Nurses need hand disinfectant within reach at every hospital bed. We want a refillable set: a pump bottle, and a holder that carries it on the board at the end of the bed. The nurse presses the pump with one hand and catches the dose in the other. She must see when the bottle runs low and swap it while the holder stays on the bed. The pump moves to the next bottle, which arrives full under a standard cap. No tools are needed at the bed.

The liquid is an alcohol hand rub. Everything is wiped daily, and the bare holder also goes through the steam steriliser. People press hard, lean on the spout and knock bottles over.

| Item | Target or limit |
|---|---|
| Volume | 50,000 sets a year |
| Factory cost, empty set | at most €5 |
| Filling | 1,000 ml |
| Dose per full press | 1.5 to 2.5 ml |
| Effort, slow full press | at most 35 N |
| Hard press on the middle of the head | 50 N; holder sags at most 1 mm for good |
| Push down on the spout's tip | 25 N; at most 1 mm of lasting droop |
| Height overall | at most 300 mm |
| Reach out from the board, at rest | at most 120 mm |
| Width, spout turned any way | at most 110 mm |
| Mass, empty set with holder | at most 220 g |
| Bed board (given) | flat, 25 mm thick, free top edge, at least 200 mm high, 30 mm clear behind |
| Bottle neck (given) | SP-400 thread, 33 mm, style L |
| Steam, bare holder | 121 °C |
| Full bottle left on its side | no leak |

---

## What a press does to something that hangs

The filled set weighs about 1.05 kg, or 10 N. A hard press adds 50 N, and a hand on the spout adds 25 N further from the board. All of it tries to swing the holder nose-down, so I keep the pump close to the board and let the board's face take the moment.

| Choice | Option | At the brief's limits | Result |
|---|---|---|---|
| Holder | Sheet steel | 87 x 80 mm base, 40 mm fence on three sides, 60 x 235 mm strip up and over the board: 31,000 mm², 250 g in 1 mm sheet | over the mass limit for the whole set |
| | Moulded plastic | PP can warp in repeated steam at 121 °C; ribs hold dirt | rejected |
| | One bent wire | about 1.1 m of 4 mm wire: 109 g | chosen |
| Hold on the board | Screw clamp | more pieces and a thread to clean | rejected |
| | Open hook | hangs on by hand | chosen |
| Bottle | Round, same height | 93 mm across; pump axis 51 mm from the board; can turn | rejected |
| | Near square | 86 x 79 mm; axis 43 mm from the board | chosen |
| Pump bore | 10 mm | 24 mm stroke; no room for a 6.2 mm spring inside the stem's foot | rejected |
| | 16 mm | 9.5 mm stroke, but 1.6 times the force per bar | rejected |
| | 12.7 mm | 15 mm stroke | chosen |

## A wire loop that leans on the board

The wire is one closed loop. A front bar and two uprights fence the bottle, and two level runs carry its base. The runs draw together toward the board, climb as two back wires that spread on the way, and pass over the board 102 mm apart.

The hook's pocket is 27 mm wide for the 25 mm board, and its mouth widens to 42 mm to find the edge. The back wires lean on the board's face low down while the hook pulls on the far side. The 2 mm of play over about 129 mm of height lets the holder lean 0.9 degrees.

The hook's legs stand 51 mm either side of the middle, about as far apart as the width limit allows. Legs straight above the runs' ends would stand only 13 mm out. With the spout turned sideways, 25 N would then act 40 mm outside a leg, against 10 N at 13 mm, and roll the holder on the board's edge. That could drop a full bottle. At 51 mm the push acts 2 mm outside a leg: 0.05 Nm, against 0.5 Nm from the full set and 0.1 Nm from a nearly empty one. This leaves out the bottle's play and the wire's spring, which both let the tip move further out.

Before anything tilts, the spout load is the worst for the wire: 25 N x 94 mm plus 10 N x 46 mm is 2.8 Nm at the lower rear bends. Two wires with a section modulus of 6.3 mm³ each see about 225 MPa. The tight bend raises this by a third on its inner side, to about 300 MPa. Cold-drawn 304 that yields at 750 MPa carries this; annealed wire would bend for good. Wire of 3 mm would sag three times as much, and 5 mm would bring the set to about 265 g.

The butt weld softens the wire, so it sits in a hook leg below the pocket, which carries no load while the holder hangs.

## A bottle that cannot turn

The bottle has 0.7 mm of play a side. Inside, 84 x 77 x 180 mm less the sloping front shoulder gives about 1,090 ml to the brim. The neck stands 4.5 mm behind the middle, toward the board. The runs support the base to about 6 mm ahead of the pump's axis, so a straight press starts within them. Once a hard press tilts the holder, it acts ahead of them and the front bar holds the bottle. The HDPE is tinted blue but must stay translucent, so that the level shows.

## 1.9 ml in 15 mm

The bore tapers, and averages 12.7 mm where the lip runs: 127 mm² x 15 mm is 1.9 ml. Two 5 mm steel balls on cones are the valves, each with 1.5 mm of lift.

The return spring has 30 active coils of 0.8 mm wire, at 0.76 N/mm. It is 62 mm long free, 50 mm at rest and 35 mm pressed, which gives 9 N and 20.5 N. Most of it runs inside the stem, which guides it. The head lands on the retainer 0.8 mm before the piston would touch the spring guide.

## Air in, liquid kept in

Air must replace each dose. It passes down beside the stem and through a 1.2 mm hole in the housing, above the piston. At rest the spring pushes a cone on the stem against the retainer's sleeve and shuts this way. With no air coming in, and an outlet of only 2.7 mm, the liquid should stay put when the bottle lies down. A foam gasket, squeezed from 2 to 1.4 mm, seals the neck.

## The spout people lean on

The tip's middle is 37 mm from the spout's shoulder. At the plug's root, 25 N x 37 mm over 50 mm³ is 18.5 MPa; PP yields near 30. The stem below the head sees 14 MPa.

The spout turned sideways and the hook's far leg share the width limit. I stop the spout at 55 mm from the pump's axis: another 10 mm would push the legs in as far, so that 25 N at the tip could roll even the full set, and add 5 MPa at the root.

## Moulds that stay simple

At 50,000 a year moulds pay for the shaped plastic pieces, but the €5 aim rules out elaborate ones. The collar's thread is low enough to strip off a plain core, so there is no unscrewing core. The spout is moulded straight on one pin and bent warm afterwards.

| Piece | Material | Process |
|---|---|---|
| Holder | stainless 304, cold drawn | bent, butt welded, electropolished |
| Bottle | HDPE | extrusion blow moulded |
| Collar, housing, retainer, spring guide, stem, head | PP | injection moulded |
| Spout | PP | injection moulded, tip bent hot |
| Piston | TPE, 40 Shore D | injection moulded |
| Gasket | closed-cell PE foam | die cut |
| Dip tube, 6 x 1 mm | LDPE | extruded, cut obliquely at the foot |
| Spring | stainless 304, spring temper | coiled, passivated |
| Valve balls, 2 | stainless 316 | bought, 5 mm |

## Order of assembly

1. Drop the inlet ball into the housing, then the spring guide with its spring. Put the collar over the housing; the retainer will trap it.
2. Slide the retainer down the stem and drop in the outlet ball. Press on the head with its spout, then snap the piston on from below. The retainer can't go on later, because the stem's shoulder and the head are both wider than its guide.
3. Oil the lip, lower the plunger over the spring and snap the retainer home.
4. Push on the gasket and the dip tube. Screw the pump on the bottle and lower the bottle into the holder.

## Check against the brief

| Target | Verdict |
|---|---|
| Volume | met: 25 sets an hour over 2,000 hours, which one mould per moulded piece can supply |
| €5 | not costed: pieces, assembly and the moulds' share must be quoted before moulds are ordered; served by the single wire, the stripped thread and the straight-moulded spout |
| 1,000 ml | met: about 1,090 ml to the brim |
| Dose | met: 1.9 ml |
| 35 N effort | to be tested: 20.5 N of spring plus an estimated 5 N of lip drag |
| 50 N press | wire met by calculation, under 300 MPa upright and about 400 once tilted, against 750; bottle to be tested |
| 25 N on the spout | 18.5 MPa at the root, 14 in the stem; lasting droop to be tested. With the spout turned sideways, a nearly empty set rolls before it bears 25 N; the full set would hold it on a stiff wire, and is to be tested on the real one |
| Height | met: 269 mm |
| Reach from the board | met: about 105 mm, lean included |
| Width | met: 106 mm across the hook, about 108 mm with the spout sideways |
| Mass | met: 204 g |
| Bed board | met: 27 mm pocket; 21 mm stands out behind; reaches 141 mm below the top edge |
| Neck | built to the thread's diameters and pitch, with one turn, as SP-400 has about one; check against the standard before cutting moulds. Before release the collar must be tried on it for grip and gasket squeeze |
| Steam | met: the holder is all stainless steel |
| Leak on its side | to be tested |
| Swap at the bed, no tools | met: the bottle lifts straight out and the pump unscrews by hand; 1,000 ml plus about 12 ml of pump fits under the brim |
| Level in sight | not shown: the blue tint must be tried on a blown sample |
| Alcohol, daily wiping | the steels, HDPE, PP and LDPE stand alcohol; the TPE lip and foam gasket must first be soaked in the rub |

Trade-offs I accept, all but the sideways roll:

- The holder is springy. I estimate that a 50 N press tilts the bottle 4 to 5 degrees before it springs back.
- It needs a board. On a lone tube nothing bears lower down, and it would swing.
- With the spout turned sideways, the springy wire lets a pushed tip move further out past the hook's leg. The full set holds 25 N until it acts 20 mm outside the leg; nearly empty, when the set weighs only about 2 N, it holds to just 4 mm. The tip starts 2 mm outside, and the bottle's play in the holder adds nearly 3 mm before the wire bends at all, so a nearly empty set rolls. Before release the hook's pocket must be made to pinch the board, so that the far leg can't lift. A sample must show that the wire doesn't let it roll after all, full or nearly empty.
- The spout is short, so a late drop can land on the front bar.
- A push of 50 N at the very tip would reach 37 MPa and leave a droop.
- A dry, tight piston lip may not return fully. It is oiled at assembly, and the return must be tried on first samples.
- About 40 ml stays below the dip tube's oblique end.

design.py (build123d, millimetres) builds the pieces and their assembly, and ends with product, the parts list, where each made piece names the folder of its shop programs. Its other words: bodies: what moves as one, the first standing still; joins: how the copies of a body hold; joints: a tree, each at 0 in the pose drawn; holds_by: the pair that keeps a setting, or hand, or load; stops: copies that meet at the end of a range; springs: their two ends; order: each copy with the way it comes from, and how far; show: about six seconds of the product at work; stands: false if it is held, hung or bolted down; mounted: what a wall, door or bench holds; set: formed after fitting; comes_out: pulls right out; carries: the load of its use; yearly: how many are made in a year; spec: the ratings, loads, sizes and flows of such a product; turn: leaves its place by turning; lead: screwed in along its way.

FILE: design.py
"""A 1000 ml disinfectant bottle with a two-ball piston pump, in a wire holder that hooks over a bed's board."""
from math import cos, radians, sin, tan

from build123d import *


DRAFT_ANGLE, CORE_ANGLE = 1, 0.6  # walls; bores and long cores
DRAFT, CORE_DRAFT = tan(radians(DRAFT_ANGLE)), tan(radians(CORE_ANGLE))
GRIP, LAND = 0.2, 2.5  # press fits: their interference, and the length that has no draft
PLAY = 0.2  # running fits
INSIDE_R = 0.5  # inside corners of the mouldings
UP = (Align.CENTER, Align.CENTER, Align.MIN)

# Bottle: origin in the middle of its base
BOTTLE_DEPTH, BOTTLE_WIDTH, BOTTLE_HEIGHT = 86, 79, 182
BOTTLE_DRAFT = 1
BOTTLE_WALL = 1
KNEE_Z, SHOULDER_ANGLE = 139, 45
CORNER_R, HEEL_R, KNEE_R, CROWN_R = 8, 5, 20, 10
PUSH_UP_D, PUSH_UP_TOP_D, PUSH_UP_H = 56, 30, 2
NECK_X = -4.5
BOSS_D, BOSS_TOP, BOSS_R, BLEND_R = 43, 187, 2, 2
NECK_TOP, NECK_WALL = 210, 1.4
DOT_D, DOT_H, DOT_PITCH, DOT_Z = 4, 0.45, 7.8, 20.5
DOT_ROWS = (17, 17, 17, 16, 15)

# Neck: bottle thread SP-400, 33 mm, style L, with 6 threads an inch and flanks of 30 degrees; blown to 0.2 under at most
THREAD_D, NECK_D, PITCH, TURNS = 32.1, 29.7, 25.4 / 6, 1
THREAD_CREST, THREAD_R, FLANK = 1, 0.25, tan(radians(30))
THREAD_Z = NECK_TOP - 6.8  # the turn ends just under the rim

# Ball valves
RIBS, RIB_T = 3, 0.9  # they stop a lifted ball and let the liquid past
BALL_D, BALL_LIFT, THROAT_D, SEAT_ANGLE = 5, 1.5, 3.2, 40
BALL_RISE = BALL_D / 2 / sin(radians(SEAT_ANGLE)) - THROAT_D / 2 / tan(radians(SEAT_ANGLE))  # centre above the throat

# Spring, gasket and dip tube
SPRING_D, SPRING_WIRE, SPRING_COILS, SPRING_FITTED, SPRING_FREE = 6.2, 0.8, 30, 50, 62
GASKET_D, GASKET_BORE, GASKET_T, GASKET_SQUEEZED = 29.8, 15.4, 2, 1.4
TUBE_D, TUBE_WALL, TUBE_LENGTH, TUBE_MITRE = 6, 1, 165, 30

# Housing: origin under its flange
FLANGE_D, FLANGE_T = 29.8, 2.1
HOUSING_D, HOUSING_TOP, HOUSING_WALL = 16, 8.2, 1.3
BORE_D, MOUTH_D, BORE_TOP, BORE_FLOOR = 13, 13.5, -6, -32
BORE_DRAFT = tan(radians(0.5))  # the least that the mould allows
BEAD_Z, BEAD_H = 6.2, 0.4  # the snap bead, whose underside slopes at 45 degrees
VENT_D, VENT_Z = 1.2, -4.5
WELL_D, SOCKET_TOP, SOCKET_DEPTH = 6.3, -39.5, 8
INLET_Z = BORE_FLOOR - BALL_LIFT - BALL_D / 2 - BALL_RISE

# Spring guide: origin in the middle of its underside
CAGE_D, CAGE_BORE, CAGE_T, PEG_D, PEG_H, PEG_NOSE = 12.3, 10, 2, 4.4, 7, 3

# Collar: origin in the middle of its foot
COLLAR_D, COLLAR_TOP_D, COLLAR_H, COLLAR_EDGE_Z = 37, 36, 28, 27
FOOT_D, FOOT_H = 43, 5
COLLAR_WALL, COLLAR_CEILING, COLLAR_HOLE = 1.6, 25.5, 17
COLLAR_BORE, RIDGE_H = 32, 1  # the ridge is as high as strips off a core, and follows the bore's draft

# Retainer: origin in the middle of its skirt's lower edge
RING_D, RING_H, STEP_D, STEP_TOP, NOSE_D, NOSE_TOP = 20, 5, 16.5, 8, 14.4, 9.5
SLEEVE_DROP, GROOVE_DEPTH, VENT_SEAT = 9, 3.4, 0.3

# Stem: origin on its axis, level with the end of the retainer's sleeve
STROKE, STEM_D = 15, 11.6
STEM_LENGTH, SHOULDER_D, SHOULDER_T, STEM_FOOT_D, STEM_FOOT_H = 42.5, 12.5, 3, 9.4, 3
SPRING_BORE, BALL_ROOM_D, BARB_H, BARB_LENGTH = 6.8, 7, 0.4, 1.5

# Piston: origin in the middle of its upper face
PISTON_D, PISTON_BORE, PISTON_H, LIP_T = 11.4, 8.9, 7, 0.6
LIP_D, LIP_LAND, LIP_END_T = 13.4, 0.3, 0.4

# Head: origin in the middle of its hub's lower edge
HUB_D, HUB_H, HUB_R = 19, 16, 0.8
PAD_D, PAD_H, PAD_R, DOME_D, DOME_H = 30, 8, 1, 24, 1.3
KEEL_W, KEEL_REACH = 3, 11
HUB_BORE, PAD_WALL = 15, 1.8
SPIGOT_D, SPIGOT_BORE, PORT_D = 8.2, 5.8, 3.3
SPOUT_X, SPOUT_Z = 15.5, 18
SPOUT_BOSS_D = 11  # wider than the spout's root, to wall its socket
CATCH_X = 2.3  # a flat in the spigot's bore, behind which the spout's claws snap
STEADY_RIBS, STEADY_T = 4, 1.2

# Nozzle, the whole spout: origin in the middle of its shoulder. It is moulded straight, snapped in, and its tip bent hot
ROOT_D, ELBOW_D, TIP_D = 9.2, 7.4, 6
ELBOW_X, TIP_RUN, TIP_ANGLE, ELBOW_R = 28, 12, 40, 7.5
PLUG_D, PLUG_GRIP, PLUG_LENGTH, PLUG_BORE, ELBOW_BORE = 8, 0.15, 10, 4.4, 3.2
PLUG_ROOT_R = 0.4  # it seats in the socket's rounded mouth
CLAW_D, CLAW_W, CLAW_NOSE, CLAW_PLAY = 6.5, 2.4, 1, 0.05  # two claws on the plug's end hold and key it
CLAW_CATCH = CATCH_X - PLAY - SPOUT_X
SLOT_X = CATCH_X - CLAW_NOSE - 2 * PLAY  # where their slot ends in the head
OUTLET_D = 2.7  # alcohol stays put in an outlet under 3 across
SETBACK = ELBOW_R * tan(radians(TIP_ANGLE / 2))

# Holder: sizes to the middle of the wire, origin on the floor under the bottle
WIRE_D, BEND_R, CRADLE_PLAY = 4, 6, 0.7
CRADLE_X = (BOTTLE_DEPTH + WIRE_D) / 2 + CRADLE_PLAY
CRADLE_Y = (BOTTLE_WIDTH + WIRE_D) / 2 + CRADLE_PLAY
BAR_Z, ARM_ANGLE, UPRIGHT_TOP_X, UPRIGHT_FOOT_X = 92, 33, 24, 19
REAR_Y, HOOK_Y = 13, 51  # the back wires spread from the runs' ends to the hook's legs, so that a push on the spout rolls it less easily
HOOK_TOP, HOOK_STEP_Z, HOOK_END_Z = 143, 112, 44
HOOK_POCKET, HOOK_STEP, HOOK_STEP_ANGLE = 27, 15, 45  # over a 25 mm bed board, on whose face the back wires lean; not for a lone tube
SEAM_Z, SEAM_GAP = 80, 0.05  # the wire's ends meet here for the butt weld, whose bead is dressed off

# Heights in the product
BOTTLE_AT = WIRE_D  # the bottom runs carry the base to beyond the pump's axis: they are level
HOUSING_AT = BOTTLE_AT + NECK_TOP + GASKET_SQUEEZED
COLLAR_AT = HOUSING_AT + FLANGE_T - COLLAR_CEILING
RETAINER_AT = HOUSING_AT + HOUSING_TOP - GROOVE_DEPTH
STEM_AT = RETAINER_AT - SLEEVE_DROP
HEAD_AT = RETAINER_AT + STEP_TOP + STROKE
SPRING_AT = HOUSING_AT + BORE_FLOOR + CAGE_T
INLET_BALL_AT = HOUSING_AT + INLET_Z + BALL_RISE
OUTLET_BALL_AT = HEAD_AT - BALL_LIFT - (BALL_D**2 - THROAT_D**2) ** 0.5 / 2


def seat_height(d):
    """Height above the throat at which a valve's cone is d across."""
    return (d - THROAT_D) / 2 / tan(radians(SEAT_ANGLE))


def mouth_radius(depth):
    """Radius of the housing's mouth so far under its rim."""
    return MOUTH_D / 2 + (HOUSING_TOP - depth - BORE_TOP) * CORE_DRAFT


def corners_at(sketch, *points):
    """The corners of a sketch that lie at these points."""
    return [sketch.vertices().sort_by_distance((*point, 0))[0] for point in points]


def thread_ridge(root, crest, z, cone=0):
    """A right-hand ridge between two radii that starts on +x at height z, and narrows upward by the angle cone."""
    half = THREAD_CREST / 2 + abs(crest - root) * FLANK
    lower, upper = (crest + THREAD_CREST * tan(radians(cone)), z - THREAD_CREST / 2), (crest, z + THREAD_CREST / 2)
    with BuildPart() as ridge:
        with BuildLine() as path:
            Helix(PITCH, PITCH * TURNS, crest, center=(0, 0, z), cone_angle=-cone)
        with BuildSketch(Plane.XZ) as section:
            Polygon((root, z - half), lower, upper, (root, z + half), align=None)
            fillet(corners_at(section, lower, upper), THREAD_R)
        sweep(path=path.line, is_frenet=True)
    return ridge.part


def holder_corners():
    """The corners of the wire's loop, from the butt weld in the far hook leg round to it again."""
    pocket_x = -CRADLE_X - WIRE_D - HOOK_POCKET
    mouth_x = pocket_x - HOOK_STEP
    far = [
        (mouth_x, HOOK_Y, HOOK_END_Z),
        (mouth_x, HOOK_Y, HOOK_STEP_Z - HOOK_STEP * tan(radians(HOOK_STEP_ANGLE))),
        (pocket_x, HOOK_Y, HOOK_STEP_Z),
        (pocket_x, HOOK_Y, HOOK_TOP),
        (-CRADLE_X, HOOK_Y, HOOK_TOP),
        (-CRADLE_X, REAR_Y, WIRE_D / 2),
        (UPRIGHT_FOOT_X, CRADLE_Y, WIRE_D / 2),
        (UPRIGHT_TOP_X, CRADLE_Y, BAR_Z + (CRADLE_X - UPRIGHT_TOP_X) * tan(radians(ARM_ANGLE))),
        (CRADLE_X, CRADLE_Y, BAR_Z),
    ]
    near = [(x, -y, z) for x, y, z in reversed(far)]
    return [(mouth_x, HOOK_Y, SEAM_Z), *far[1:], *near, far[0], (mouth_x, HOOK_Y, SEAM_Z - SEAM_GAP)]


def make_holder():
    with BuildPart() as holder:
        with BuildLine() as path:
            FilletPolyline(holder_corners(), radius=BEND_R)
        with BuildSketch(Plane(holder_corners()[0])):
            Circle(WIRE_D / 2)
        sweep(path=path.line)
    return holder.part


def bottle_form(inset, neck_d):
    """The bottle as a plain solid, its faces moved inward by inset."""
    x, top = BOTTLE_DEPTH / 2 - inset, BOTTLE_HEIGHT - inset
    knee = (x, KNEE_Z - inset * tan(radians(90 - SHOULDER_ANGLE) / 2))
    crown = (x - (top - knee[1]) / tan(radians(SHOULDER_ANGLE)), top)
    with BuildPart() as form:
        with BuildSketch(Plane.XZ) as side:
            Polygon((-x, -HEEL_R), (x, -HEEL_R), knee, crown, (-x, top), align=None)
            fillet(corners_at(side, knee), KNEE_R - inset)
            fillet(corners_at(side, crown, (-x, top)), CROWN_R - inset)
        extrude(amount=BOTTLE_WIDTH / 2 - inset, taper=BOTTLE_DRAFT)
        split(bisect_by=Plane.XY.offset(inset))
        fillet(form.faces().sort_by(Axis.Y)[0].edges().sort_by(Axis.Z)[1:], CORNER_R - inset)
        mirror(about=Plane.XZ)
        fillet(form.faces().sort_by(Axis.Z)[0].edges(), HEEL_R - inset)
        with BuildSketch(Plane.XZ.shift_origin((NECK_X, 0, 0))) as neck:
            boss, root = (BOSS_D / 2 - inset, BOSS_TOP - inset), (neck_d / 2, BOSS_TOP - inset)
            Polygon((0, KNEE_Z), (boss[0], KNEE_Z), boss, root, (root[0], NECK_TOP), (0, NECK_TOP), align=None)
            fillet(corners_at(neck, boss), BOSS_R - inset)
            fillet(corners_at(neck, root), BLEND_R + inset)
        revolve(axis=Axis((NECK_X, 0, 0), (0, 0, 1)))
        fillet(form.edges(Select.NEW), BLEND_R + inset)
        with Locations((0, 0, inset)):
            Cone(PUSH_UP_D / 2, PUSH_UP_TOP_D / 2, PUSH_UP_H, align=UP, mode=Mode.SUBTRACT)
    return form.part


def neck_ridge(inset):
    """The neck's thread, moved inward by inset."""
    return Pos(NECK_X, 0, 0) * thread_ridge(NECK_D / 2 - inset - 0.2, THREAD_D / 2 - inset, THREAD_Z)


def bottle_outside():
    """The form with its neck thread and grip dots."""
    form, ridge = bottle_form(0, NECK_D), neck_ridge(0)
    dot_r = (DOT_D**2 / 4 + DOT_H**2) / (2 * DOT_H)
    dot_y = BOTTLE_WIDTH / 2 + DOT_H - dot_r
    with BuildPart() as outside:
        add(form)
        add(ridge)
        with Locations([(NECK_X + column * DOT_PITCH, y, DOT_Z + row * DOT_PITCH)
                        for column, rows in enumerate(DOT_ROWS, -2) for row in range(rows)
                        for y in (-dot_y, dot_y)]):  # the far side has the same dots
            Sphere(dot_r)
    return outside.part


def make_bottle():
    outside, room, groove = bottle_outside(), bottle_form(BOTTLE_WALL, NECK_D - 2 * NECK_WALL), neck_ridge(NECK_WALL + 0.45)
    with BuildPart() as bottle:
        add(outside)
        add(room, mode=Mode.SUBTRACT)
        add(groove, mode=Mode.SUBTRACT)  # the blown wall follows the thread
    return bottle.part


def make_collar():
    start = BOTTLE_AT + THREAD_Z - COLLAR_AT
    crest = COLLAR_BORE / 2 + (COLLAR_CEILING - start + THREAD_CREST) * DRAFT - RIDGE_H
    under = THREAD_CREST + (THREAD_D / 2 - crest + PITCH * TURNS * DRAFT) * FLANK  # it bears on the underside of the neck's ridge
    ridge = thread_ridge(crest + RIDGE_H + 0.3, crest, start - under, DRAFT_ANGLE)
    ledge = FOOT_H - COLLAR_WALL
    foot, edge = (FOOT_D / 2 - 0.2, FOOT_H), (COLLAR_TOP_D / 2, COLLAR_EDGE_Z)
    mouth = (COLLAR_BORE / 2 + (COLLAR_CEILING - ledge) * DRAFT, ledge)
    with BuildPart() as collar:
        with BuildSketch(Plane.YZ) as section:
            Polygon((FOOT_D / 2, 0), foot, (COLLAR_D / 2, FOOT_H), edge, (RING_D / 2, COLLAR_H),
                    (COLLAR_HOLE / 2, COLLAR_H), (COLLAR_HOLE / 2, COLLAR_CEILING), (COLLAR_BORE / 2, COLLAR_CEILING),
                    mouth, (foot[0] - COLLAR_WALL, ledge), (FOOT_D / 2 - COLLAR_WALL, 0), align=None)
            fillet(corners_at(section, foot, edge, mouth), 1)
            fillet(corners_at(section, (COLLAR_D / 2, FOOT_H), (COLLAR_BORE / 2, COLLAR_CEILING)), INSIDE_R)
        revolve(axis=Axis.Z)
        add(ridge)
    return collar.part


def make_housing():
    r, under = HOUSING_D / 2, BORE_FLOOR - HOUSING_WALL
    socket_r, end = (TUBE_D - GRIP) / 2, SOCKET_TOP - SOCKET_DEPTH
    step_r, step_z = COLLAR_HOLE / 2 - 0.15, FLANGE_T + COLLAR_WALL
    well_r, well_z = WELL_D / 2, INLET_Z + seat_height(WELL_D)
    with BuildPart() as housing:
        with BuildSketch(Plane.XZ) as section:
            Polygon(
                # outside, upward: socket and valve well, barrel, flange, the step that centres it in the collar, snap bead
                (socket_r + HOUSING_WALL, end), (socket_r + HOUSING_WALL + (under - end) * DRAFT, under),
                (r + under * DRAFT, under), (r, 0), (FLANGE_D / 2, 0), (FLANGE_D / 2, FLANGE_T),
                (step_r, FLANGE_T), (step_r, step_z), (r, step_z),
                (r, BEAD_Z - BEAD_H), (r + BEAD_H, BEAD_Z), (r + BEAD_H, BEAD_Z + 0.5), (r - 0.1, HOUSING_TOP),
                # inside, downward: mouth, lead-in, bore, well, valve seat, the dip tube's socket
                (mouth_radius(0) + 0.15, HOUSING_TOP), (mouth_radius(0.5), HOUSING_TOP - 0.5),
                (MOUTH_D / 2, BORE_TOP + 0.8), (BORE_D / 2, BORE_TOP),
                (BORE_D / 2 - (BORE_TOP - BORE_FLOOR) * BORE_DRAFT, BORE_FLOOR), (well_r + 0.1, BORE_FLOOR),
                (well_r, well_z), (THROAT_D / 2, INLET_Z), (THROAT_D / 2, SOCKET_TOP),
                (socket_r, SOCKET_TOP), (socket_r + (SOCKET_DEPTH - 1) * CORE_DRAFT, end + 1), (socket_r + 0.4, end), align=None)
            fillet(corners_at(section, (socket_r + HOUSING_WALL, under), (r, under)), INSIDE_R)
        revolve(axis=Axis.Z)
        # vent above the piston; at rest the stem's cone and the retainer's plug shut it off
        with BuildSketch(Plane.YZ), Locations((0, VENT_Z)):
            Circle(VENT_D / 2)
        extrude(amount=HOUSING_D, mode=Mode.SUBTRACT)
    return housing.part


def make_spring_guide():
    """A spoked ring on the housing's floor: it cages the inlet ball, and seats and centres the spring"""
    with BuildPart() as guide:
        with BuildSketch():
            Circle(CAGE_D / 2)
            Circle(CAGE_BORE / 2, mode=Mode.SUBTRACT)
            with PolarLocations(0, RIBS):
                Rectangle((CAGE_D + CAGE_BORE) / 4, RIB_T + 0.2, align=(Align.MIN, Align.CENTER))
        extrude(amount=CAGE_T)
        # three fins make a pointed peg
        for fin in range(RIBS):
            with BuildSketch(Plane.XZ.rotated((0, 0, fin * 360 / RIBS))):
                Polygon((0, CAGE_T), (PEG_D / 2, CAGE_T), (PEG_D / 2 - PEG_H * DRAFT, CAGE_T + PEG_H - PEG_NOSE),
                        (RIB_T, CAGE_T + PEG_H), (0, CAGE_T + PEG_H), align=None)
            extrude(amount=RIB_T / 2 + 0.1, both=True)
    return guide.part


def make_retainer():
    r, catch = HOUSING_D / 2 + 0.05, GROOVE_DEPTH - HOUSING_TOP + BEAD_Z + 0.05
    guide_r = (STEM_D + PLAY) / 2
    ring, step, nose = (RING_D / 2 - 0.1, RING_H), (STEP_D / 2 - 0.05, STEP_TOP), (NOSE_D / 2 - 0.4, NOSE_TOP)
    with BuildPart() as retainer:
        with BuildSketch(Plane.XZ) as section:
            Polygon(
                (RING_D / 2, 0), ring, (STEP_D / 2, RING_H), step, (NOSE_D / 2, STEP_TOP), nose,
                # the guide, which tapers as the stem does, and the seat for the stem's cone
                (guide_r - (NOSE_TOP + SLEEVE_DROP) * CORE_DRAFT, NOSE_TOP), (guide_r, VENT_SEAT - SLEEVE_DROP),
                (guide_r + VENT_SEAT, -SLEEVE_DROP),
                # sleeve, and the plug that seals in the housing's mouth
                (mouth_radius(GROOVE_DEPTH + SLEEVE_DROP) - PLAY / 2, -SLEEVE_DROP), (mouth_radius(GROOVE_DEPTH) - PLAY / 2, 0),
                (mouth_radius(LAND) + GRIP / 2, GROOVE_DEPTH - LAND), (mouth_radius(0) + GRIP / 2, GROOVE_DEPTH),
                # groove with the barb that snaps under the housing's bead, ramped both ways
                (r + BEAD_H, GROOVE_DEPTH), (r + BEAD_H, catch), (r, catch - BEAD_H), (r, 0.7), (r + BEAD_H, 0), align=None)
            fillet(corners_at(section, ring, step, nose), 0.4)
        revolve(axis=Axis.Z)
    return retainer.part


def make_stem():
    spring_seat = SPRING_AT + SPRING_FITTED - STEM_AT
    throat, ledge = OUTLET_BALL_AT - BALL_RISE - STEM_AT, HEAD_AT - STEM_AT
    socket_r, foot_r, barb = (SPIGOT_D - GRIP) / 2, STEM_FOOT_D / 2, -SHOULDER_T - STEM_FOOT_H
    end, cone_top = barb - BARB_LENGTH, VENT_SEAT + PLAY / 2
    top_r, spring_r = socket_r + (STEM_LENGTH - ledge - LAND) * CORE_DRAFT, SPRING_BORE / 2 + (spring_seat - end) * CORE_DRAFT
    with BuildPart() as stem:
        with BuildSketch(Plane.XZ):
            Polygon(
                # outside, upward: barb, the piston's seat, the shoulder that runs in the bore, the cone that shuts the vent, shaft
                (foot_r - 0.2, end), (foot_r + BARB_H, barb - 0.3), (foot_r + BARB_H, barb), (foot_r, barb),
                (foot_r, -SHOULDER_T), (SHOULDER_D / 2, -SHOULDER_T), (SHOULDER_D / 2, cone_top - (SHOULDER_D - STEM_D) / 2),
                (STEM_D / 2, cone_top), (STEM_D / 2 - STEM_LENGTH * CORE_DRAFT, STEM_LENGTH),
                # inside, downward: the head's socket, outlet seat, the spring's bore
                (top_r + 0.3, STEM_LENGTH), (top_r, STEM_LENGTH - 0.8), (socket_r, ledge + LAND), (socket_r, ledge),
                (BALL_ROOM_D / 2 + 0.05, ledge), (BALL_ROOM_D / 2, throat + seat_height(BALL_ROOM_D)),
                (THROAT_D / 2, throat), (THROAT_D / 2, spring_seat), (SPRING_BORE / 2, spring_seat),
                (spring_r, end + 0.8), (spring_r + 0.3, end), align=None)
        revolve(axis=Axis.Z)
    return stem.part


def make_piston():
    """A sleeve on the stem's foot with a flared lip, which thins toward its end and springs lightly against the bore."""
    seat_r = PISTON_BORE / 2
    with BuildPart() as piston:
        with BuildSketch(Plane.XZ):
            Polygon((LIP_D / 2, -PISTON_H), (LIP_D / 2, LIP_LAND - PISTON_H), (PISTON_D / 2, -STEM_FOOT_H),
                    (PISTON_D / 2 - STEM_FOOT_H * DRAFT, 0), (seat_r, 0), (seat_r, -STEM_FOOT_H),
                    (PISTON_D / 2 - LIP_T, -STEM_FOOT_H), (LIP_D / 2 - LIP_END_T, -PISTON_H), align=None)
        revolve(axis=Axis.Z)
    return piston.part

def make_head():
    top = HUB_H + PAD_H
    edge, heel = (PAD_D / 2 - PAD_H * DRAFT, top), (HUB_D / 2 - HUB_H * DRAFT, 0)
    roof, tie = top - 1, STEM_AT + STEM_LENGTH - HEAD_AT + 0.5
    spout_plane, spout_axis = Plane.YZ.shift_origin((0, 0, SPOUT_Z)), Axis((0, 0, SPOUT_Z), (1, 0, 0))
    socket_r, floor = (PLUG_D - PLUG_GRIP) / 2, SPOUT_X - PLUG_LENGTH - PLAY
    stem_r, web_r = STEM_D / 2 - (HEAD_AT - STEM_AT) * CORE_DRAFT, SPOUT_BOSS_D / 2 + 0.1
    with BuildPart() as head:
        # keel under the spout's boss
        with BuildSketch(), Locations((KEEL_REACH, 0)):
            RectangleRounded(KEEL_W, KEEL_W, HUB_R + 0.4, align=(Align.MAX, Align.CENTER))
        extrude(amount=SPOUT_Z, taper=-DRAFT_ANGLE)
        fillet(head.edges().group_by(Axis.Z)[0], HUB_R + 0.2)
        # web round the socket, hung from the pad; its drafted inner end is the claws' catch
        with BuildSketch(spout_plane) as web, Locations((0, -web_r)):
            Trapezoid(2 * web_r, roof - SPOUT_Z + web_r + 0.1, 90 + DRAFT_ANGLE, align=(Align.CENTER, Align.MIN))
            fillet(web.vertices().group_by(Axis.Y)[0], web_r - 0.2)
        extrude(amount=PAD_D / 2 - PAD_WALL + 0.1)
        split(bisect_by=Plane((CATCH_X, 0, SPOUT_Z), z_dir=(1, 0, DRAFT)))
        with BuildSketch(Plane.XZ) as section:
            with BuildLine():
                # spigot, hub and pad, cored out from below
                Polyline((0, top + DOME_H), (0, roof), (SPIGOT_BORE / 2 - roof * DRAFT, roof), (SPIGOT_BORE / 2, 0),
                         (SPIGOT_D / 2 - 0.2, 0), (SPIGOT_D / 2, 0.5), (SPIGOT_D / 2, LAND),
                         (SPIGOT_D / 2 + (roof - LAND) * CORE_DRAFT, roof), (HUB_BORE / 2 - roof * CORE_DRAFT, roof - 0.2),
                         (HUB_BORE / 2, 0), heel, (HUB_D / 2 + PAD_H * DRAFT, roof - 0.5),
                         (edge[0] - PAD_WALL, top - PAD_WALL), (PAD_D / 2 - PAD_WALL, HUB_H), (PAD_D / 2, HUB_H), edge, (DOME_D / 2, top))
                TangentArc((0, top + DOME_H), (DOME_D / 2, top), tangent=(1, 0))
            make_face()
            fillet(corners_at(section, edge), PAD_R)
            fillet(corners_at(section, heel), HUB_R)
        revolve(axis=Axis.Z)
        # boss for the spout
        with BuildSketch(spout_plane.offset(SPOUT_X)):
            Circle(SPOUT_BOSS_D / 2)
        extrude(amount=HUB_BORE / 2 - SPOUT_X)
        # ribs that stop the outlet ball
        with BuildSketch(), PolarLocations(THROAT_D / 2, RIBS, 180):
            Rectangle((SPIGOT_BORE - THROAT_D) / 2 + 0.2, RIB_T, align=(Align.MIN, Align.CENTER))
        extrude(amount=roof, taper=-CORE_ANGLE)
        # ribs that bear on the stem and take a push on the spout
        with BuildSketch(Plane.XY.offset(LAND)), PolarLocations(stem_r, STEADY_RIBS, 45):
            Rectangle(HUB_BORE / 2 - stem_r, STEADY_T, align=(Align.MIN, Align.CENTER))
        extrude(amount=roof - LAND, taper=-CORE_ANGLE)
        # above the stem they tie the spigot to the hub
        with BuildSketch(Plane.XY.offset(tie)), PolarLocations(SPIGOT_D / 2, STEADY_RIBS, 45):
            Rectangle((HUB_BORE - SPIGOT_D) / 2, STEADY_T, align=(Align.MIN, Align.CENTER))
        extrude(amount=roof - tie, taper=-CORE_ANGLE)
        # the spout's socket and the duct
        with BuildSketch(Plane.XY.offset(SPOUT_Z)):
            Polygon((SPOUT_X, 0), (SPOUT_X, socket_r + (PLUG_LENGTH - LAND) * CORE_DRAFT), (SPOUT_X - PLUG_LENGTH + LAND, socket_r),
                    (floor, socket_r), (floor, PORT_D / 2 + floor * CORE_DRAFT), (THROAT_D / 2, PORT_D / 2), (THROAT_D / 2, 0), align=None)
        revolve(axis=spout_axis, mode=Mode.SUBTRACT)
        fillet(head.faces().sort_by(Axis.X)[-1].edges(), PLUG_ROOT_R)
        # slot for the spout's claws
        with BuildSketch(spout_plane.offset(SLOT_X)):
            Circle(CLAW_D / 2 + CLAW_PLAY)
            Rectangle(CLAW_W + PLAY, PLUG_D, mode=Mode.INTERSECT)
        extrude(amount=PLUG_LENGTH, mode=Mode.SUBTRACT)
    return head.part


def tip_plane():
    """At the elbow's corner, looking toward the tip."""
    return Plane((ELBOW_X, 0, 0), (0, 1, 0), (cos(radians(TIP_ANGLE)), 0, -sin(radians(TIP_ANGLE))))


def straight_spout(*end):
    """Claws, plug and tapered tube, as far as the corners (x, r) of its far end."""
    r, claw_r, nose = PLUG_D / 2, CLAW_D / 2, CLAW_CATCH - CLAW_NOSE
    root, heel = (0, r + (PLUG_LENGTH - LAND) * CORE_DRAFT), (-PLUG_LENGTH, claw_r)
    with BuildPart() as spout:
        with BuildSketch() as section:
            Polygon((nose, PLUG_BORE / 2), (nose, claw_r - 0.2), (CLAW_CATCH - 0.2, claw_r + BARB_H), (CLAW_CATCH, claw_r + BARB_H),
                    (CLAW_CATCH, claw_r), heel, (-PLUG_LENGTH, r - 0.2), (0.5 - PLUG_LENGTH, r), (LAND - PLUG_LENGTH, r),
                    root, (0, ROOT_D / 2), *end, align=None)
            fillet(corners_at(section, root), PLUG_ROOT_R)
            fillet(corners_at(section, heel), 0.3)
        revolve(axis=Axis.X)
        # of the barbed sleeve, only a claw above and one below are left
        with BuildSketch(Plane.YZ.offset(-PLUG_LENGTH)), GridLocations(CLAW_W + PLUG_D, 0, 2, 1):
            Rectangle(PLUG_D, PLUG_D)
        extrude(amount=nose, taper=-DRAFT_ANGLE, mode=Mode.SUBTRACT)
    return spout.part


def make_nozzle():
    elbow = ELBOW_X - SETBACK
    spout = straight_spout((elbow, ELBOW_D / 2), (elbow, ELBOW_BORE / 2))
    with BuildPart() as nozzle:
        add(spout)
        revolve(nozzle.faces().sort_by(Axis.X)[-1], Axis((elbow, 0, -ELBOW_R), (0, 1, 0)), TIP_ANGLE)
        with Locations(tip_plane().offset(SETBACK)):
            Cone(ELBOW_D / 2, TIP_D / 2, TIP_RUN - SETBACK, align=UP)
            Cone(ELBOW_BORE / 2, OUTLET_D / 2, TIP_RUN - SETBACK, align=UP, mode=Mode.SUBTRACT)
    return nozzle.part


def make_gasket():
    with BuildPart() as gasket:
        with BuildSketch():
            Circle(GASKET_D / 2)
            Circle(GASKET_BORE / 2, mode=Mode.SUBTRACT)
        extrude(amount=GASKET_T)
    return gasket.part


def make_dip_tube():
    with BuildPart() as tube:
        with BuildSketch():
            Circle(TUBE_D / 2)
            Circle(TUBE_D / 2 - TUBE_WALL, mode=Mode.SUBTRACT)
        extrude(amount=-TUBE_LENGTH - TUBE_D)
        split(bisect_by=Plane((0, 0, -TUBE_LENGTH)).rotated((0, -TUBE_MITRE, 0)))
    return tube.part


def make_spring():
    with BuildPart() as spring:
        with BuildSketch():
            Circle(SPRING_D / 2)
            Circle(SPRING_D / 2 - SPRING_WIRE, mode=Mode.SUBTRACT)
        extrude(amount=SPRING_FITTED)
    return spring.part


def make_ball():
    with BuildPart() as ball:
        Sphere(BALL_D / 2)
    return ball.part


def on_axis(z):
    return [NECK_X, 0, z]


if __name__ == "__main__":
    ball = make_ball()
    assembly = Compound(children=[
        Location((0, 0, 0)) * make_holder(),  # Holder-1
        Location((0, 0, BOTTLE_AT)) * make_bottle(),  # Bottle-1
        Location((NECK_X, 0, COLLAR_AT)) * make_collar(),  # Collar-1
        Location((NECK_X, 0, HOUSING_AT)) * make_housing(),  # Housing-1
        Location((NECK_X, 0, HOUSING_AT - GASKET_T)) * make_gasket(),  # Gasket-1
        Location((NECK_X, 0, HOUSING_AT + SOCKET_TOP)) * make_dip_tube(),  # Dip tube-1
        Location((NECK_X, 0, RETAINER_AT)) * make_retainer(),  # Retainer-1
        Location((NECK_X, 0, HOUSING_AT + BORE_FLOOR)) * make_spring_guide(),  # Spring guide-1
        Location((NECK_X, 0, SPRING_AT)) * make_spring(),  # Spring-1
        Location((NECK_X, 0, STEM_AT)) * make_stem(),  # Stem-1
        Location((NECK_X, 0, STEM_AT - SHOULDER_T)) * make_piston(),  # Piston-1
        Location((NECK_X, 0, INLET_BALL_AT)) * ball,  # Valve ball-1
        Location((NECK_X, 0, OUTLET_BALL_AT)) * ball,  # Valve ball-2
        Location((NECK_X, 0, HEAD_AT)) * make_head(),  # Head-1
        Location((NECK_X + SPOUT_X, 0, HEAD_AT + SPOUT_Z)) * make_nozzle(),  # Nozzle-1
    ])

Z, DOWN = [0, 0, 1], [0, 0, -1]
product = {
    "name": "Disinfectant pump bottle in a wire holder",
    "yearly": 50000,
    "pieces": {
        # Cold-drawn wire that yields at 750 MPa or more, electropolished: named by its alloy and as polished
        "Holder": {"folder": "holder", "material": "stainless steel 304", "finish": "polished stainless steel"},
        "Bottle": {"folder": "bottle", "material": "HDPE", "finish": "#38b2d2 plastic"},
        "Collar": {"folder": "collar", "material": "PP", "finish": "white plastic"},
        "Housing": {"folder": "housing", "material": "PP", "finish": "white plastic"},
        "Retainer": {"folder": "retainer", "material": "PP", "finish": "white plastic"},
        "Spring guide": {"folder": "spring_guide", "material": "PP", "finish": "white plastic"},
        "Stem": {"folder": "stem", "material": "PP", "finish": "white plastic"},
        "Piston": {"folder": "piston", "material": "TPE", "finish": "white plastic"},  # olefinic, 40 Shore D
        "Head": {"folder": "head", "material": "PP", "finish": "white plastic"},
        "Nozzle": {"folder": "nozzle", "material": "PP", "finish": "white plastic", "set": True},
        "Gasket": {"folder": "gasket", "material": "foam", "finish": "white plastic"},  # closed-cell PE foam
        "Dip tube": {"folder": "dip_tube", "material": "LDPE", "finish": "white plastic"},
        "Spring": {"folder": "spring", "material": "stainless steel 304", "finish": "stainless steel"},  # spring temper
        "Valve ball": {"bought": "BALL 5", "material": "stainless steel 316", "finish": "stainless steel"},
    },
    "bodies": {
        "holder": ["Holder-1"],
        "bottle": ["Bottle-1"],
        "pump": ["Collar-1", "Housing-1", "Gasket-1", "Dip tube-1", "Retainer-1", "Spring guide-1", "Spring-1"],
        "plunger": ["Stem-1", "Piston-1", "Head-1", "Nozzle-1"],
        "inlet ball": ["Valve ball-1"],
        "outlet ball": ["Valve ball-2"],
    },
    "joins": [  # the butt weld joins the holder to itself, so it has no entry
        ["Dip tube-1", "Housing-1", "press"],
        ["Gasket-1", "Housing-1", "press"],
        ["Head-1", "Stem-1", "press"],
        *[["Nozzle-1", "Head-1", how] for how in ("press", "snap")],  # the tight plug seals, and the claws hold
        ["Retainer-1", "Housing-1", "snap"],  # the snap also keeps its tapered plug tight in the mouth
        *[["Piston-1", "Stem-1", how] for how in ("press", "snap")],  # the tight seat seals, and the barb holds
    ],
    "joints": [
        {"name": "lift out", "type": "slide", "on": "holder", "moves": "bottle", "at": [0, 0, BOTTLE_AT], "axis": Z,
         "range": [0, HOOK_TOP], "comes_out": True},
        {"name": "unscrew", "type": "screw", "on": "bottle", "moves": "pump", "at": on_axis(HOUSING_AT), "axis": Z,
         "pitch": PITCH, "range": [0, 360 * (TURNS + 1)], "comes_out": True},
        {"name": "stroke", "type": "turn-slide", "on": "pump", "moves": "plunger", "at": on_axis(STEM_AT), "axis": Z,
         "range": {"slide": [-STROKE, 0], "turn": [-180, 180]}},  # the head swivels without end
        {"name": "inlet valve", "type": "slide", "on": "pump", "moves": "inlet ball", "at": on_axis(INLET_BALL_AT), "axis": Z,
         "range": [0, BALL_LIFT], "holds_by": "load"},
        {"name": "outlet valve", "type": "slide", "on": "plunger", "moves": "outlet ball", "at": on_axis(OUTLET_BALL_AT), "axis": Z,
         "range": [0, BALL_LIFT], "holds_by": "load"},
    ],
    "stops": [
        {"joint": "stroke.slide", "at": 0, "between": ["Stem-1", "Retainer-1"]},
        {"joint": "stroke.slide", "at": -STROKE, "between": ["Head-1", "Retainer-1"]},
        {"joint": "inlet valve", "at": 0, "between": ["Valve ball-1", "Housing-1"]},
        {"joint": "inlet valve", "at": BALL_LIFT, "between": ["Valve ball-1", "Spring guide-1"]},
        {"joint": "outlet valve", "at": 0, "between": ["Valve ball-2", "Stem-1"]},
        {"joint": "outlet valve", "at": BALL_LIFT, "between": ["Valve ball-2", "Head-1"]},
    ],
    "springs": [{"copy": "Spring-1", "from": ["pump", on_axis(SPRING_AT)], "to": ["plunger", on_axis(SPRING_AT + SPRING_FITTED)]}],
    "order": [
        {"group": "pump", "steps": [
            {"put": ["Housing-1"]},
            {"put": ["Valve ball-1"], "from": Z, "travel": 50},
            {"group": "spring", "steps": [{"put": ["Spring guide-1"]}, {"put": ["Spring-1"], "from": Z, "travel": 10}]},
            {"put": ["@spring"], "from": Z, "travel": 50},
            {"put": ["Collar-1"], "from": Z, "travel": 70},
            {"group": "plunger", "steps": [  # the stem's foot stands on an anvil while the head is pressed home
                {"put": ["Stem-1"]},
                {"put": ["Retainer-1"], "from": Z, "travel": 45},
                {"put": ["Valve ball-2"], "from": Z, "travel": 25},
                {"group": "head", "steps": [{"put": ["Head-1"]}, {"put": ["Nozzle-1"], "from": [1, 0, 0], "travel": 20}]},
                {"put": ["@head"], "from": Z, "travel": 20},
                {"put": ["Piston-1"], "from": DOWN, "travel": 15},
            ]},
            {"put": ["@plunger"], "from": Z, "travel": 50},  # with silicone oil on the lip; a fork on its ring snaps the retainer home
            {"put": ["Gasket-1"], "from": DOWN, "travel": 60},
            {"put": ["Dip tube-1"], "from": DOWN, "travel": 20},
        ]},
        {"group": "dispenser", "steps": [
            {"put": ["Bottle-1"]},
            {"put": ["@pump"], "path": [[0, 0, PITCH * (TURNS + 1)], [0, 0, NECK_TOP]], "lead": PITCH, "at": on_axis(HOUSING_AT)},
        ]},
        {"put": ["Holder-1"]},
        {"put": ["@dispenser"], "from": Z, "travel": 150},
    ],
    "show": [{"move": {"lift out": 50}, "seconds": 0.7}, {"move": {"lift out": 0}, "seconds": 0.7}] + 2 * [
        {"move": {"outlet valve": BALL_LIFT}, "seconds": 0.2},
        {"move": {"stroke.slide": -STROKE}, "seconds": 0.9},
        {"move": {"outlet valve": 0, "inlet valve": BALL_LIFT}, "seconds": 0.2},
        {"move": {"stroke.slide": 0}, "seconds": 0.8},
        {"move": {"inlet valve": 0}, "seconds": 0.2},
    ],
    "carries": [{"on": ["Bottle-1"], "newtons": 10}, {"on": ["Head-1"], "newtons": 50}],  # the filling, and a hard push
    "spec": {
        "size": [None, 106, 269],
        "grams": 204,
        "loads": [{"on": "Head-1", "newtons": 50, "way": DOWN},
                  {"on": "Nozzle-1", "newtons": 25, "way": DOWN, "at": [NECK_X + SPOUT_X + ELBOW_X * 2 / 3, 0, HEAD_AT + SPOUT_Z + ELBOW_D / 2]}],
        "flows": [{"of": "alcohol", "bar": 2, "bore": 2.5,
                   "in": on_axis(HOUSING_AT + SOCKET_TOP - TUBE_LENGTH + TUBE_D),
                   "out": list(tip_plane().offset(TIP_RUN - 2).origin + (NECK_X + SPOUT_X, 0, HEAD_AT + SPOUT_Z)),
                   "open": {"inlet valve": BALL_LIFT, "outlet valve": BALL_LIFT},
                   "shut": {"inlet valve": 0, "outlet valve": 0}}],
    },
    "stands": False,
    "mounted": ["Holder-1"],  # it only hangs on the bed by its hook
}
